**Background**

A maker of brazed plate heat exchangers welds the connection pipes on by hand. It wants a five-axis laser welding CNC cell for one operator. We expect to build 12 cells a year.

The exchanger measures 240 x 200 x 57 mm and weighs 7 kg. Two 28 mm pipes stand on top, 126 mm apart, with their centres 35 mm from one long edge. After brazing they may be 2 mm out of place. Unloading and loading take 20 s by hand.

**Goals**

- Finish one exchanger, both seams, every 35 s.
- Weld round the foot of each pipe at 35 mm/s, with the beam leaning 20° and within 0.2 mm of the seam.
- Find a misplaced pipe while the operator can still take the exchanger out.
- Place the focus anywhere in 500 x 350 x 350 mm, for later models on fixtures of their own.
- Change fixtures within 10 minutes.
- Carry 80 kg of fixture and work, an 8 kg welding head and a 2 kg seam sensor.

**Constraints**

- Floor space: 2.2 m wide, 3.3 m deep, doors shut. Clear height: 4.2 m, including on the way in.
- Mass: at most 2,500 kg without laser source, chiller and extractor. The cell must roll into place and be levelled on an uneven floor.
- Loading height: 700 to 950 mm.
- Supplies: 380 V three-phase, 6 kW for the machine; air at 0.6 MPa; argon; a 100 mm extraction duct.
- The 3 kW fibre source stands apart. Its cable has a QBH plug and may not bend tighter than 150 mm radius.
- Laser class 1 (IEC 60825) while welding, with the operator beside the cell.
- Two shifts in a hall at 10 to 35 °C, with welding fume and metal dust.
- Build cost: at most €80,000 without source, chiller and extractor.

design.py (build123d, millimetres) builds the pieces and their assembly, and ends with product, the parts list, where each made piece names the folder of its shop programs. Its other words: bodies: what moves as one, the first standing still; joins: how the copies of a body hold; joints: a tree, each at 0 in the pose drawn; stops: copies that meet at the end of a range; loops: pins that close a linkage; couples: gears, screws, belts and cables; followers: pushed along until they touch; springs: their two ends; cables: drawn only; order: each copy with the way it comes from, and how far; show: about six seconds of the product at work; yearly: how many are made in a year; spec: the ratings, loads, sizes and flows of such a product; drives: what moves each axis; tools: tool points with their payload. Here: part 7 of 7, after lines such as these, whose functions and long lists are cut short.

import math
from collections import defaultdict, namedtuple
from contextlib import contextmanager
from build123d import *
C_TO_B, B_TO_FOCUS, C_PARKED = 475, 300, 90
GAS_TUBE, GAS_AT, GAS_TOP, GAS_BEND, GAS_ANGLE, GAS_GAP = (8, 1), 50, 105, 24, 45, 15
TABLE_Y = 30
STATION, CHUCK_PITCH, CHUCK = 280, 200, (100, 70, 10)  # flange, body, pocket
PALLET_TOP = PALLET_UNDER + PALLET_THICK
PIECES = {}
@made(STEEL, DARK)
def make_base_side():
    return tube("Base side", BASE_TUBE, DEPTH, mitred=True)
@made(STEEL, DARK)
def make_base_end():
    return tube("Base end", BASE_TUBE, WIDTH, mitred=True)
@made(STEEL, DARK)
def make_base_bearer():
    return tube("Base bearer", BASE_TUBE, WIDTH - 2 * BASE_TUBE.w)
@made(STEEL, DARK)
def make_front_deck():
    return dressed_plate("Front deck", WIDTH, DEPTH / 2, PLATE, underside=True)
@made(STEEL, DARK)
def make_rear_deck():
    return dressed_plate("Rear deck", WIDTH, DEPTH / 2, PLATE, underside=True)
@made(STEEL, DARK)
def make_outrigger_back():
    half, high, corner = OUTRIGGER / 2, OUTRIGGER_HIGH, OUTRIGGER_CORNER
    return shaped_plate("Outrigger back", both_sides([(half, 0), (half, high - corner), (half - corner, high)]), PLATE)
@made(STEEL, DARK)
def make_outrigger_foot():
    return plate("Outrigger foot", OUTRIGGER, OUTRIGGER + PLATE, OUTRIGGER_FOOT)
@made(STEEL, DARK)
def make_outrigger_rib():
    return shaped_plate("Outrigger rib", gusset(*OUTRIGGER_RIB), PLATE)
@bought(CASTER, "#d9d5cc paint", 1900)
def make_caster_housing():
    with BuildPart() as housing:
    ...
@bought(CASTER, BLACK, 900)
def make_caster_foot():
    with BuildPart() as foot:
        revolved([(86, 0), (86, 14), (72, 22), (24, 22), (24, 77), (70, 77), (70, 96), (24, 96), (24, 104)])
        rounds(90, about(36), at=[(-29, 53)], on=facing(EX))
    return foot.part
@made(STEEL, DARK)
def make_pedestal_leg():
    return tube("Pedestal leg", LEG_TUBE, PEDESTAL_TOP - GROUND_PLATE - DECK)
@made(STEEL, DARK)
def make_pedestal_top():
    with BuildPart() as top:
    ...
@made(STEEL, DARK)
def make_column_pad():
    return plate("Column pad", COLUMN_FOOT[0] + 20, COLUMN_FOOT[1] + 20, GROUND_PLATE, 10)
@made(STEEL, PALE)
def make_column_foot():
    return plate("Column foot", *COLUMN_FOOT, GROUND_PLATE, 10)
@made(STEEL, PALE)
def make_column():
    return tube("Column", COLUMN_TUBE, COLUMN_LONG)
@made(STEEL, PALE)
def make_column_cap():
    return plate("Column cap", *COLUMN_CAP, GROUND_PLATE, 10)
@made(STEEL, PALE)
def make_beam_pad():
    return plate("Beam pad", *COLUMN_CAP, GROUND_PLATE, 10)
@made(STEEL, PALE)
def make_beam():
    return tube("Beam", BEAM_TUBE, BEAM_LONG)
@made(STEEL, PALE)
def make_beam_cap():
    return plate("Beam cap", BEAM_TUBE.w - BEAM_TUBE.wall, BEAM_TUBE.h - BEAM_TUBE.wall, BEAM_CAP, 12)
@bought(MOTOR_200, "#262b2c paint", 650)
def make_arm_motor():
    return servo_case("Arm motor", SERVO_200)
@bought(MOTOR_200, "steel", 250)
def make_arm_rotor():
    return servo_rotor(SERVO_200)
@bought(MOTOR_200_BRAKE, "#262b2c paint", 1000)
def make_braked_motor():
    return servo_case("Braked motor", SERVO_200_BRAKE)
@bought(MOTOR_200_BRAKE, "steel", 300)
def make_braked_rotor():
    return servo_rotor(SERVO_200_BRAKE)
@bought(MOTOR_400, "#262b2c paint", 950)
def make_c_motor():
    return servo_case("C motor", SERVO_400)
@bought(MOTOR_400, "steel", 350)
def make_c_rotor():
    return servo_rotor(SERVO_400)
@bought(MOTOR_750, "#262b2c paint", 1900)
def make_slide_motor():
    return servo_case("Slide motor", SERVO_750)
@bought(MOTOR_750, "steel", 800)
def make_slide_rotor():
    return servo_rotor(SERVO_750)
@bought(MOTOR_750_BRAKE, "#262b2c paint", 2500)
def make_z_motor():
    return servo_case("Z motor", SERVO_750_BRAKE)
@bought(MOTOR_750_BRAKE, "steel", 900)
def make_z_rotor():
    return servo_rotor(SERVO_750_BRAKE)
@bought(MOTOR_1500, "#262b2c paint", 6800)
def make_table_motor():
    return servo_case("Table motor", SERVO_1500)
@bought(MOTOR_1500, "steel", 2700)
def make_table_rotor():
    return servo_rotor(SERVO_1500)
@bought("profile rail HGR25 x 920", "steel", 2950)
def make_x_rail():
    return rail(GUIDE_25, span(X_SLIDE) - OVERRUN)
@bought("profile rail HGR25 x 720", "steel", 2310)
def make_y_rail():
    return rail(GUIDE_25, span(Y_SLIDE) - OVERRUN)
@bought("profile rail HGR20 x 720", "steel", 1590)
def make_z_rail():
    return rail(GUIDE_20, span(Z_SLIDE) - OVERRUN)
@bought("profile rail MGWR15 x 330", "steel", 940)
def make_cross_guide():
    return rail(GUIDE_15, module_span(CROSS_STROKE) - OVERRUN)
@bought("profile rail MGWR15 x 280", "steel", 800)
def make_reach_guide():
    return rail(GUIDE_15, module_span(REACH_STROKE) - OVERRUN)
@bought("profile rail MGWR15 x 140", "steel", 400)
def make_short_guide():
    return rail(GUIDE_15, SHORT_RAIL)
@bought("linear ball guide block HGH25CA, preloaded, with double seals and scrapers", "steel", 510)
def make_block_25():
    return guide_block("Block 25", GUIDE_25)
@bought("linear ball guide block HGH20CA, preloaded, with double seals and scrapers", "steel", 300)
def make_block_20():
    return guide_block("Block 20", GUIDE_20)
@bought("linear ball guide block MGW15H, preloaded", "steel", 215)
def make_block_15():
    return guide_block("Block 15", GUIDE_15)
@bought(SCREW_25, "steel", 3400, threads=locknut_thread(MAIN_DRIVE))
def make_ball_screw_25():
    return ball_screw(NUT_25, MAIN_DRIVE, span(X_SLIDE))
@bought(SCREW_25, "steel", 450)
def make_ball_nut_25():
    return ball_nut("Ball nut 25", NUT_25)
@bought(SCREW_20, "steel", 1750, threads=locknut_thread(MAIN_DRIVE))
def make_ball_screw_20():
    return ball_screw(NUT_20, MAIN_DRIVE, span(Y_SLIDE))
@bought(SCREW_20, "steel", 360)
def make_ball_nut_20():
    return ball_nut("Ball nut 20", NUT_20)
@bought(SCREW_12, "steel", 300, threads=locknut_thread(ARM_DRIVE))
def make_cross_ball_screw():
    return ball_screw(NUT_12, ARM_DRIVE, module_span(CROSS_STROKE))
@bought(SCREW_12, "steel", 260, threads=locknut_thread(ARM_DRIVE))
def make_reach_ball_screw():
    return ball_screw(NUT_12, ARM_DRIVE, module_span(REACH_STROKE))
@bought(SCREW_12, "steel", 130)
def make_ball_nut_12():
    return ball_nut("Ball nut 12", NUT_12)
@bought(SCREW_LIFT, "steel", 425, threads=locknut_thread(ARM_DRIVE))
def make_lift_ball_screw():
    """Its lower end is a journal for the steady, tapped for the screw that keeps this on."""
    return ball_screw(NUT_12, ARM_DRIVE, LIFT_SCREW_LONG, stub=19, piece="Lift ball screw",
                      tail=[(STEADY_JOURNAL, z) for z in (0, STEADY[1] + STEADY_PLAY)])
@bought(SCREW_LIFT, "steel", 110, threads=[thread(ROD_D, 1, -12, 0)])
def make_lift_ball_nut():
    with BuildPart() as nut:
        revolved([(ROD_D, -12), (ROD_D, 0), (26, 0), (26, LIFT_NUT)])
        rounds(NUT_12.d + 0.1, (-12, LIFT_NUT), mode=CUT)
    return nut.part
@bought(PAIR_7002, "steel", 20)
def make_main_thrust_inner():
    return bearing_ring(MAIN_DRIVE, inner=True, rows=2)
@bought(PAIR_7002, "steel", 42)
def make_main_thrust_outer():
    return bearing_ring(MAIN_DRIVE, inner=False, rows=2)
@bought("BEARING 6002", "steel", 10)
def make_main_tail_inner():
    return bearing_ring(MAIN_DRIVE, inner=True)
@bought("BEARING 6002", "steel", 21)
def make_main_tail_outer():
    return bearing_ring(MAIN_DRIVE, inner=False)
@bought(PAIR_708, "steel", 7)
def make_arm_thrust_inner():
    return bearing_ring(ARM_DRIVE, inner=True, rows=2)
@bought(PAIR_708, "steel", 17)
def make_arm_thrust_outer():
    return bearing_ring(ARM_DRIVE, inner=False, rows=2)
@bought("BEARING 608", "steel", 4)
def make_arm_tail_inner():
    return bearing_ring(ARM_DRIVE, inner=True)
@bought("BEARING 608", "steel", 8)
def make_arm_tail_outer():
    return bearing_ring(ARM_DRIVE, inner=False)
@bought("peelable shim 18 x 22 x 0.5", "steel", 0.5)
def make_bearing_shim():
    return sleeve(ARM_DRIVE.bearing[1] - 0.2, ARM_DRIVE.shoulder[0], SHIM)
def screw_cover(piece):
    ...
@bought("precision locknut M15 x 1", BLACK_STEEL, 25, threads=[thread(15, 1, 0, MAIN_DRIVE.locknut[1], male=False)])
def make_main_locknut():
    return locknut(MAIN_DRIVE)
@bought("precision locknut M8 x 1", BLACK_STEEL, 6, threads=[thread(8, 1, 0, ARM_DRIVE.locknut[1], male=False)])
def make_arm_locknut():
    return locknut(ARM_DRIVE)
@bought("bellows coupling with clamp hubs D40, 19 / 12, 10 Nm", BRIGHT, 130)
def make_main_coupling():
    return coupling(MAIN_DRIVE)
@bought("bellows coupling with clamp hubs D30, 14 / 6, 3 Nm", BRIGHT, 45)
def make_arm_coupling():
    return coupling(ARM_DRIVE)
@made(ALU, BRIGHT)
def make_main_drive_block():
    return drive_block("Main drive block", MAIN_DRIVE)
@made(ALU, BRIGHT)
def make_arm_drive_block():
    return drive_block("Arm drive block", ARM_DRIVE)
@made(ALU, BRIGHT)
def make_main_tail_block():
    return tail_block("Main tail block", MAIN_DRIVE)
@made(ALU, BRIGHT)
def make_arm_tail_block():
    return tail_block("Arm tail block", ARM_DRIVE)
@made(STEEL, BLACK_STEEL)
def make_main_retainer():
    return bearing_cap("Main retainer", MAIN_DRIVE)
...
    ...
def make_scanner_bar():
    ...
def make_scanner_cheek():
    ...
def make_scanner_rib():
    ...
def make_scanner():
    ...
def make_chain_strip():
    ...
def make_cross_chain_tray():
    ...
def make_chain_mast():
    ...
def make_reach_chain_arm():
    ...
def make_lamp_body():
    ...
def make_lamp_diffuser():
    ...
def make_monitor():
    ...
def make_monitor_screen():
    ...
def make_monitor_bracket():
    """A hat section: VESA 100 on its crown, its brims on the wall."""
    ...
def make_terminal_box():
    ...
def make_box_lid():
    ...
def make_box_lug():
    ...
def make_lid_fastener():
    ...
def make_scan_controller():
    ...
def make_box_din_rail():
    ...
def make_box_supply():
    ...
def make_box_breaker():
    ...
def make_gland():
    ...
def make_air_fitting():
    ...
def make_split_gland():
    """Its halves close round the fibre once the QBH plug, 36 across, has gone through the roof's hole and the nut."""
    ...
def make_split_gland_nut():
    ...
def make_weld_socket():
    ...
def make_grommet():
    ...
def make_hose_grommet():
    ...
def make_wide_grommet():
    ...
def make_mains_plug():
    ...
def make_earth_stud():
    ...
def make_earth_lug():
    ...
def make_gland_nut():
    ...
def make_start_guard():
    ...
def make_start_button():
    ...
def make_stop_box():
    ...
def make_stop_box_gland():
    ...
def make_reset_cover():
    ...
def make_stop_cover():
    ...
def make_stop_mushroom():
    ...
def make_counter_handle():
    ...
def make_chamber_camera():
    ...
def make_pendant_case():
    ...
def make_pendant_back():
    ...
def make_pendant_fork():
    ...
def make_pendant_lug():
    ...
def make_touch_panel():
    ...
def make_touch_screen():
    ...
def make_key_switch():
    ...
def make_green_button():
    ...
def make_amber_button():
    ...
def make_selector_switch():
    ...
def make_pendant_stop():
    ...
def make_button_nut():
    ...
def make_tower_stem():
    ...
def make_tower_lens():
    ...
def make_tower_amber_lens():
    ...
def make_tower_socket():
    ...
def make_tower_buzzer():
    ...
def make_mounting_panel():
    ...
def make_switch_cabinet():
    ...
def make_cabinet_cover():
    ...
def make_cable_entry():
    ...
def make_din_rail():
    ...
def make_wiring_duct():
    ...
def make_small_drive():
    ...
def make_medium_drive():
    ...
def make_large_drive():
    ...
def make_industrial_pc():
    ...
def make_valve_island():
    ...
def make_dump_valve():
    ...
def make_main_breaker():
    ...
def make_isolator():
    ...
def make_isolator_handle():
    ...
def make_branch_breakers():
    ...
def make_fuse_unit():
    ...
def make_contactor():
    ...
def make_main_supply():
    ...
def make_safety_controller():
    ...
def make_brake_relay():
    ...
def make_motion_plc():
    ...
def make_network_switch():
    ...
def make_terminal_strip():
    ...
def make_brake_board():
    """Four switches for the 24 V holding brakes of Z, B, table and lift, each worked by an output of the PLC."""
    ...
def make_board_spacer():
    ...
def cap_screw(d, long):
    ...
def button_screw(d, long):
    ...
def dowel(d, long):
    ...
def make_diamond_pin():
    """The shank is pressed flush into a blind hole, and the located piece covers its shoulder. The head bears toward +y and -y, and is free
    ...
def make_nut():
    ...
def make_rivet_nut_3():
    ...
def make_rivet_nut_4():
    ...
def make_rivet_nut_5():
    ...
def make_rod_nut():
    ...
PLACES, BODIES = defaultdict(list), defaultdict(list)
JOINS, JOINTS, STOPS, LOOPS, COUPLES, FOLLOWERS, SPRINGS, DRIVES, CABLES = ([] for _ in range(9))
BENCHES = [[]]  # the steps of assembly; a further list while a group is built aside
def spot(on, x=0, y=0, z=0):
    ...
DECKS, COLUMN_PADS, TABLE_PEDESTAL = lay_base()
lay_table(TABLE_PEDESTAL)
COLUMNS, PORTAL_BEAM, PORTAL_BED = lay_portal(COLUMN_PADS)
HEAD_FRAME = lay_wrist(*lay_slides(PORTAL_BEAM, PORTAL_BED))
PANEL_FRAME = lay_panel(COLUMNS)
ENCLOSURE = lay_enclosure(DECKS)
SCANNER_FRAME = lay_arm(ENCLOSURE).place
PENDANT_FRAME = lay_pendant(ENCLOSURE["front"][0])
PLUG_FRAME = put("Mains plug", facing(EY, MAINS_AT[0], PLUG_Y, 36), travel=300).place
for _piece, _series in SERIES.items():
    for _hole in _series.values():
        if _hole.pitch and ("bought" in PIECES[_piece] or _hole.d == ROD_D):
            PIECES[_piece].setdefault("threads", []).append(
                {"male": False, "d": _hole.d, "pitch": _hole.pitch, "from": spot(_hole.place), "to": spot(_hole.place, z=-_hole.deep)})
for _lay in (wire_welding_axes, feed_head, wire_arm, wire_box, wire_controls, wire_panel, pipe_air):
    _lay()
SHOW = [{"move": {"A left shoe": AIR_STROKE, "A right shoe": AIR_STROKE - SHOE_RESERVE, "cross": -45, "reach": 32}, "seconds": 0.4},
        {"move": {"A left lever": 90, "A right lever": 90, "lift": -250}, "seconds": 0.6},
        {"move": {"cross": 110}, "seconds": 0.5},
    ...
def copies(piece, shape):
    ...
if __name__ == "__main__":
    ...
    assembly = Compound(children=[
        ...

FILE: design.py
        *copies("Shelf back", make_shelf_back()),  # Shelf back
        *copies("Shelf top", make_shelf_top()),  # Shelf top
        *copies("Shelf rib", make_shelf_rib()),  # Shelf rib
        *copies("Cross channel", make_cross_channel()),  # Cross channel
        *copies("Reach channel", make_reach_channel()),  # Reach channel
        *copies("Cross cover", make_cross_cover()),  # Cross cover
        *copies("Reach cover", make_reach_cover()),  # Reach cover
        *copies("Module carriage", make_module_carriage()),  # Module carriage
        *copies("Module end cap", make_module_end_cap()),  # Module end cap
        *copies("Module sensor", make_module_sensor()),  # Module sensor
        *copies("Sensor flag", make_sensor_flag()),  # Sensor flag
        *copies("Cross table", make_cross_table()),  # Cross table
        *copies("Boom", make_boom()),  # Boom
        *copies("Lift plate", make_lift_plate()),  # Lift plate
        *copies("Lift barrel", make_lift_barrel()),  # Lift barrel
        *copies("Lift piston", make_lift_piston()),  # Lift piston
        *copies("Lift rod", make_lift_rod()),  # Lift rod
        *copies("Screw steady", make_screw_steady()),  # Screw steady
        *copies("Ball plunger", make_ball_plunger()),  # Ball plunger
        *copies("Lift bush", make_lift_bush()),  # Lift bush
        *copies("Lift nose", make_lift_nose()),  # Lift nose
        *copies("Lift head", make_lift_head()),  # Lift head
        *copies("Belt plate", make_belt_plate()),  # Belt plate
        *copies("Belt cover", make_belt_cover()),  # Belt cover
        *copies("Spindle pulley", make_spindle_pulley()),  # Spindle pulley
        *copies("Motor pulley", make_motor_pulley()),  # Motor pulley
        *copies("Lift belt", make_lift_belt()),  # Lift belt
        *copies("Scanner bar", make_scanner_bar()),  # Scanner bar
        *copies("Scanner cheek", make_scanner_cheek()),  # Scanner cheek
        *copies("Scanner rib", make_scanner_rib()),  # Scanner rib
        *copies("Scanner", make_scanner()),  # Scanner
        *copies("Chain strip", make_chain_strip()),  # Chain strip
        *copies("Cross chain tray", make_cross_chain_tray()),  # Cross chain tray
        *copies("Chain mast", make_chain_mast()),  # Chain mast
        *copies("Reach chain arm", make_reach_chain_arm()),  # Reach chain arm
        *copies("Lamp body", make_lamp_body()),  # Lamp body
        *copies("Lamp diffuser", make_lamp_diffuser()),  # Lamp diffuser
        *copies("Monitor", make_monitor()),  # Monitor
        *copies("Monitor screen", make_monitor_screen()),  # Monitor screen
        *copies("Monitor bracket", make_monitor_bracket()),  # Monitor bracket
        *copies("Terminal box", make_terminal_box()),  # Terminal box
        *copies("Box lid", make_box_lid()),  # Box lid
        *copies("Box lug", make_box_lug()),  # Box lug
        *copies("Lid fastener", make_lid_fastener()),  # Lid fastener
        *copies("Scan controller", make_scan_controller()),  # Scan controller
        *copies("Box din rail", make_box_din_rail()),  # Box din rail
        *copies("Box supply", make_box_supply()),  # Box supply
        *copies("Box breaker", make_box_breaker()),  # Box breaker
        *copies("Gland", make_gland()),  # Gland
        *copies("Air fitting", make_air_fitting()),  # Air fitting
        *copies("Split gland", make_split_gland()),  # Split gland
        *copies("Split gland nut", make_split_gland_nut()),  # Split gland nut
        *copies("Weld socket", make_weld_socket()),  # Weld socket
        *copies("Grommet", make_grommet()),  # Grommet
        *copies("Hose grommet", make_hose_grommet()),  # Hose grommet
        *copies("Wide grommet", make_wide_grommet()),  # Wide grommet
        *copies("Mains plug", make_mains_plug()),  # Mains plug
        *copies("Earth stud", make_earth_stud()),  # Earth stud
        *copies("Earth lug", make_earth_lug()),  # Earth lug
        *copies("Gland nut", make_gland_nut()),  # Gland nut
        *copies("Start guard", make_start_guard()),  # Start guard
        *copies("Start button", make_start_button()),  # Start button
        *copies("Stop box", make_stop_box()),  # Stop box
        *copies("Stop box gland", make_stop_box_gland()),  # Stop box gland
        *copies("Reset cover", make_reset_cover()),  # Reset cover
        *copies("Stop cover", make_stop_cover()),  # Stop cover
        *copies("Stop mushroom", make_stop_mushroom()),  # Stop mushroom
        *copies("Counter handle", make_counter_handle()),  # Counter handle
        *copies("Chamber camera", make_chamber_camera()),  # Chamber camera
        *copies("Pendant case", make_pendant_case()),  # Pendant case
        *copies("Pendant back", make_pendant_back()),  # Pendant back
        *copies("Pendant fork", make_pendant_fork()),  # Pendant fork
        *copies("Pendant lug", make_pendant_lug()),  # Pendant lug
        *copies("Touch panel", make_touch_panel()),  # Touch panel
        *copies("Touch screen", make_touch_screen()),  # Touch screen
        *copies("Key switch", make_key_switch()),  # Key switch
        *copies("Green button", make_green_button()),  # Green button
        *copies("Amber button", make_amber_button()),  # Amber button
        *copies("Selector switch", make_selector_switch()),  # Selector switch
        *copies("Pendant stop", make_pendant_stop()),  # Pendant stop
        *copies("Button nut", make_button_nut()),  # Button nut
        *copies("Tower stem", make_tower_stem()),  # Tower stem
        *copies("Tower lens", make_tower_lens()),  # Tower lens
        *copies("Tower amber lens", make_tower_amber_lens()),  # Tower amber lens
        *copies("Tower socket", make_tower_socket()),  # Tower socket
        *copies("Tower buzzer", make_tower_buzzer()),  # Tower buzzer
        *copies("Mounting panel", make_mounting_panel()),  # Mounting panel
        *copies("Switch cabinet", make_switch_cabinet()),  # Switch cabinet
        *copies("Cabinet cover", make_cabinet_cover()),  # Cabinet cover
        *copies("Cable entry", make_cable_entry()),  # Cable entry
        *copies("Din rail", make_din_rail()),  # Din rail
        *copies("Wiring duct", make_wiring_duct()),  # Wiring duct
        *copies("Small drive", make_small_drive()),  # Small drive
        *copies("Medium drive", make_medium_drive()),  # Medium drive
        *copies("Large drive", make_large_drive()),  # Large drive
        *copies("Industrial pc", make_industrial_pc()),  # Industrial pc
        *copies("Valve island", make_valve_island()),  # Valve island
        *copies("Dump valve", make_dump_valve()),  # Dump valve
        *copies("Main breaker", make_main_breaker()),  # Main breaker
        *copies("Isolator", make_isolator()),  # Isolator
        *copies("Isolator handle", make_isolator_handle()),  # Isolator handle
        *copies("Branch breakers", make_branch_breakers()),  # Branch breakers
        *copies("Fuse unit", make_fuse_unit()),  # Fuse unit
        *copies("Contactor", make_contactor()),  # Contactor
        *copies("Main supply", make_main_supply()),  # Main supply
        *copies("Safety controller", make_safety_controller()),  # Safety controller

        *copies("Brake relay", make_brake_relay()),  # Brake relay
        *copies("Motion plc", make_motion_plc()),  # Motion plc
        *copies("Network switch", make_network_switch()),  # Network switch
        *copies("Terminal strip", make_terminal_strip()),  # Terminal strip
        *copies("Brake board", make_brake_board()),  # Brake board
        *copies("Board spacer", make_board_spacer()),  # Board spacer
        *copies("Nut", make_nut()),  # Nut
        *copies("Rivet nut 3", make_rivet_nut_3()),  # Rivet nut 3
        *copies("Rivet nut 4", make_rivet_nut_4()),  # Rivet nut 4
        *copies("Rivet nut 5", make_rivet_nut_5()),  # Rivet nut 5
        *copies("Rod nut", make_rod_nut()),  # Rod nut
        *copies("Screw cover 439", screw_cover("Screw cover 439")),  # Screw cover 439
        *copies("Screw cover 435", screw_cover("Screw cover 435")),  # Screw cover 435
        *copies("Screw cover 339", screw_cover("Screw cover 339")),  # Screw cover 339
        *copies("Screw cover 335", screw_cover("Screw cover 335")),  # Screw cover 335
        *copies("Screw cover 489", screw_cover("Screw cover 489")),  # Screw cover 489
        *copies("Screw cover 185", screw_cover("Screw cover 185")),  # Screw cover 185
        *copies("Dowel 6x20", dowel(6, 20)),  # Dowel 6x20
        *copies("Diamond pin", make_diamond_pin()),  # Diamond pin
        *copies("Dowel 10x24", dowel(10, 24)),  # Dowel 10x24
        *copies("Dowel 10x40", dowel(10, 40)),  # Dowel 10x40
        *copies("Button screw M4x6", button_screw(4, 6)),  # Button screw M4x6
        *copies("Button screw M4x10", button_screw(4, 10)),  # Button screw M4x10
        *copies("Button screw M4x12", button_screw(4, 12)),  # Button screw M4x12
        *copies("Button screw M5x10", button_screw(5, 10)),  # Button screw M5x10
        *copies("Button screw M5x12", button_screw(5, 12)),  # Button screw M5x12
        *copies("Cap screw M3x10", cap_screw(3, 10)),  # Cap screw M3x10
        *copies("Cap screw M3x20", cap_screw(3, 20)),  # Cap screw M3x20
        *copies("Cap screw M4x12", cap_screw(4, 12)),  # Cap screw M4x12
        *copies("Cap screw M4x16", cap_screw(4, 16)),  # Cap screw M4x16
        *copies("Cap screw M4x20", cap_screw(4, 20)),  # Cap screw M4x20
        *copies("Cap screw M4x30", cap_screw(4, 30)),  # Cap screw M4x30
        *copies("Cap screw M4x45", cap_screw(4, 45)),  # Cap screw M4x45
        *copies("Cap screw M5x16", cap_screw(5, 16)),  # Cap screw M5x16
        *copies("Cap screw M5x20", cap_screw(5, 20)),  # Cap screw M5x20
        *copies("Cap screw M5x25", cap_screw(5, 25)),  # Cap screw M5x25
        *copies("Cap screw M5x35", cap_screw(5, 35)),  # Cap screw M5x35
        *copies("Cap screw M5x60", cap_screw(5, 60)),  # Cap screw M5x60
        *copies("Cap screw M5x70", cap_screw(5, 70)),  # Cap screw M5x70
        *copies("Cap screw M6x14", cap_screw(6, 14)),  # Cap screw M6x14
        *copies("Cap screw M6x20", cap_screw(6, 20)),  # Cap screw M6x20
        *copies("Cap screw M6x25", cap_screw(6, 25)),  # Cap screw M6x25
        *copies("Cap screw M6x30", cap_screw(6, 30)),  # Cap screw M6x30
        *copies("Cap screw M6x55", cap_screw(6, 55)),  # Cap screw M6x55
        *copies("Cap screw M8x12", cap_screw(8, 12)),  # Cap screw M8x12
        *copies("Cap screw M8x16", cap_screw(8, 16)),  # Cap screw M8x16
        *copies("Cap screw M8x25", cap_screw(8, 25)),  # Cap screw M8x25
        *copies("Cap screw M8x30", cap_screw(8, 30)),  # Cap screw M8x30
        *copies("Cap screw M8x40", cap_screw(8, 40)),  # Cap screw M8x40
        *copies("Cap screw M10x25", cap_screw(10, 25)),  # Cap screw M10x25
        *copies("Cap screw M10x35", cap_screw(10, 35)),  # Cap screw M10x35
        *copies("Cap screw M12x35", cap_screw(12, 35)),  # Cap screw M12x35
        *copies("Cap screw M12x65", cap_screw(12, 65)),  # Cap screw M12x65
        *copies("Cap screw M16x35", cap_screw(16, 35)),  # Cap screw M16x35
    ])

product = {
    "name": "Five-axis laser welding cell",
    "yearly": 12,
    "pieces": PIECES,
    "bodies": dict(BODIES),
    "joins": JOINS,
    "joints": JOINTS,
    "stops": STOPS,
    "loops": LOOPS,
    "couples": COUPLES,
    "followers": FOLLOWERS,
    "springs": SPRINGS,
    "drives": DRIVES,
    "tools": [{"on": "Head plate-1", "at": spot(HEAD_FRAME, z=-B_TO_FOCUS), "payload_kg": 8},
              {"on": "Scanner-1", "at": spot(SCANNER_FRAME, y=25), "payload_kg": 2},
              {"on": "Pallet-1", "at": [0, TABLE_Y - STATION, PALLET_TOP], "payload_kg": 80},
              {"on": "Pallet-2", "at": [0, TABLE_Y + STATION, PALLET_TOP], "payload_kg": 80}],
    "cables": CABLES,
    "order": BENCHES[0],
    "show": SHOW,
    "spec": {"grams": 2_200_000, "volts": 380, "watts": 6000, "mates": [["Monitor bracket-1", "VESA 100"]],
             "flows": [{"of": "argon", "in": spot(HEAD_FRAME, 0, GAS_AT, -GAS_TOP - 2), "out": spot(HEAD_FRAME, *gas_aim(GAS_GAP + 2)), "bore": 5}]},
}
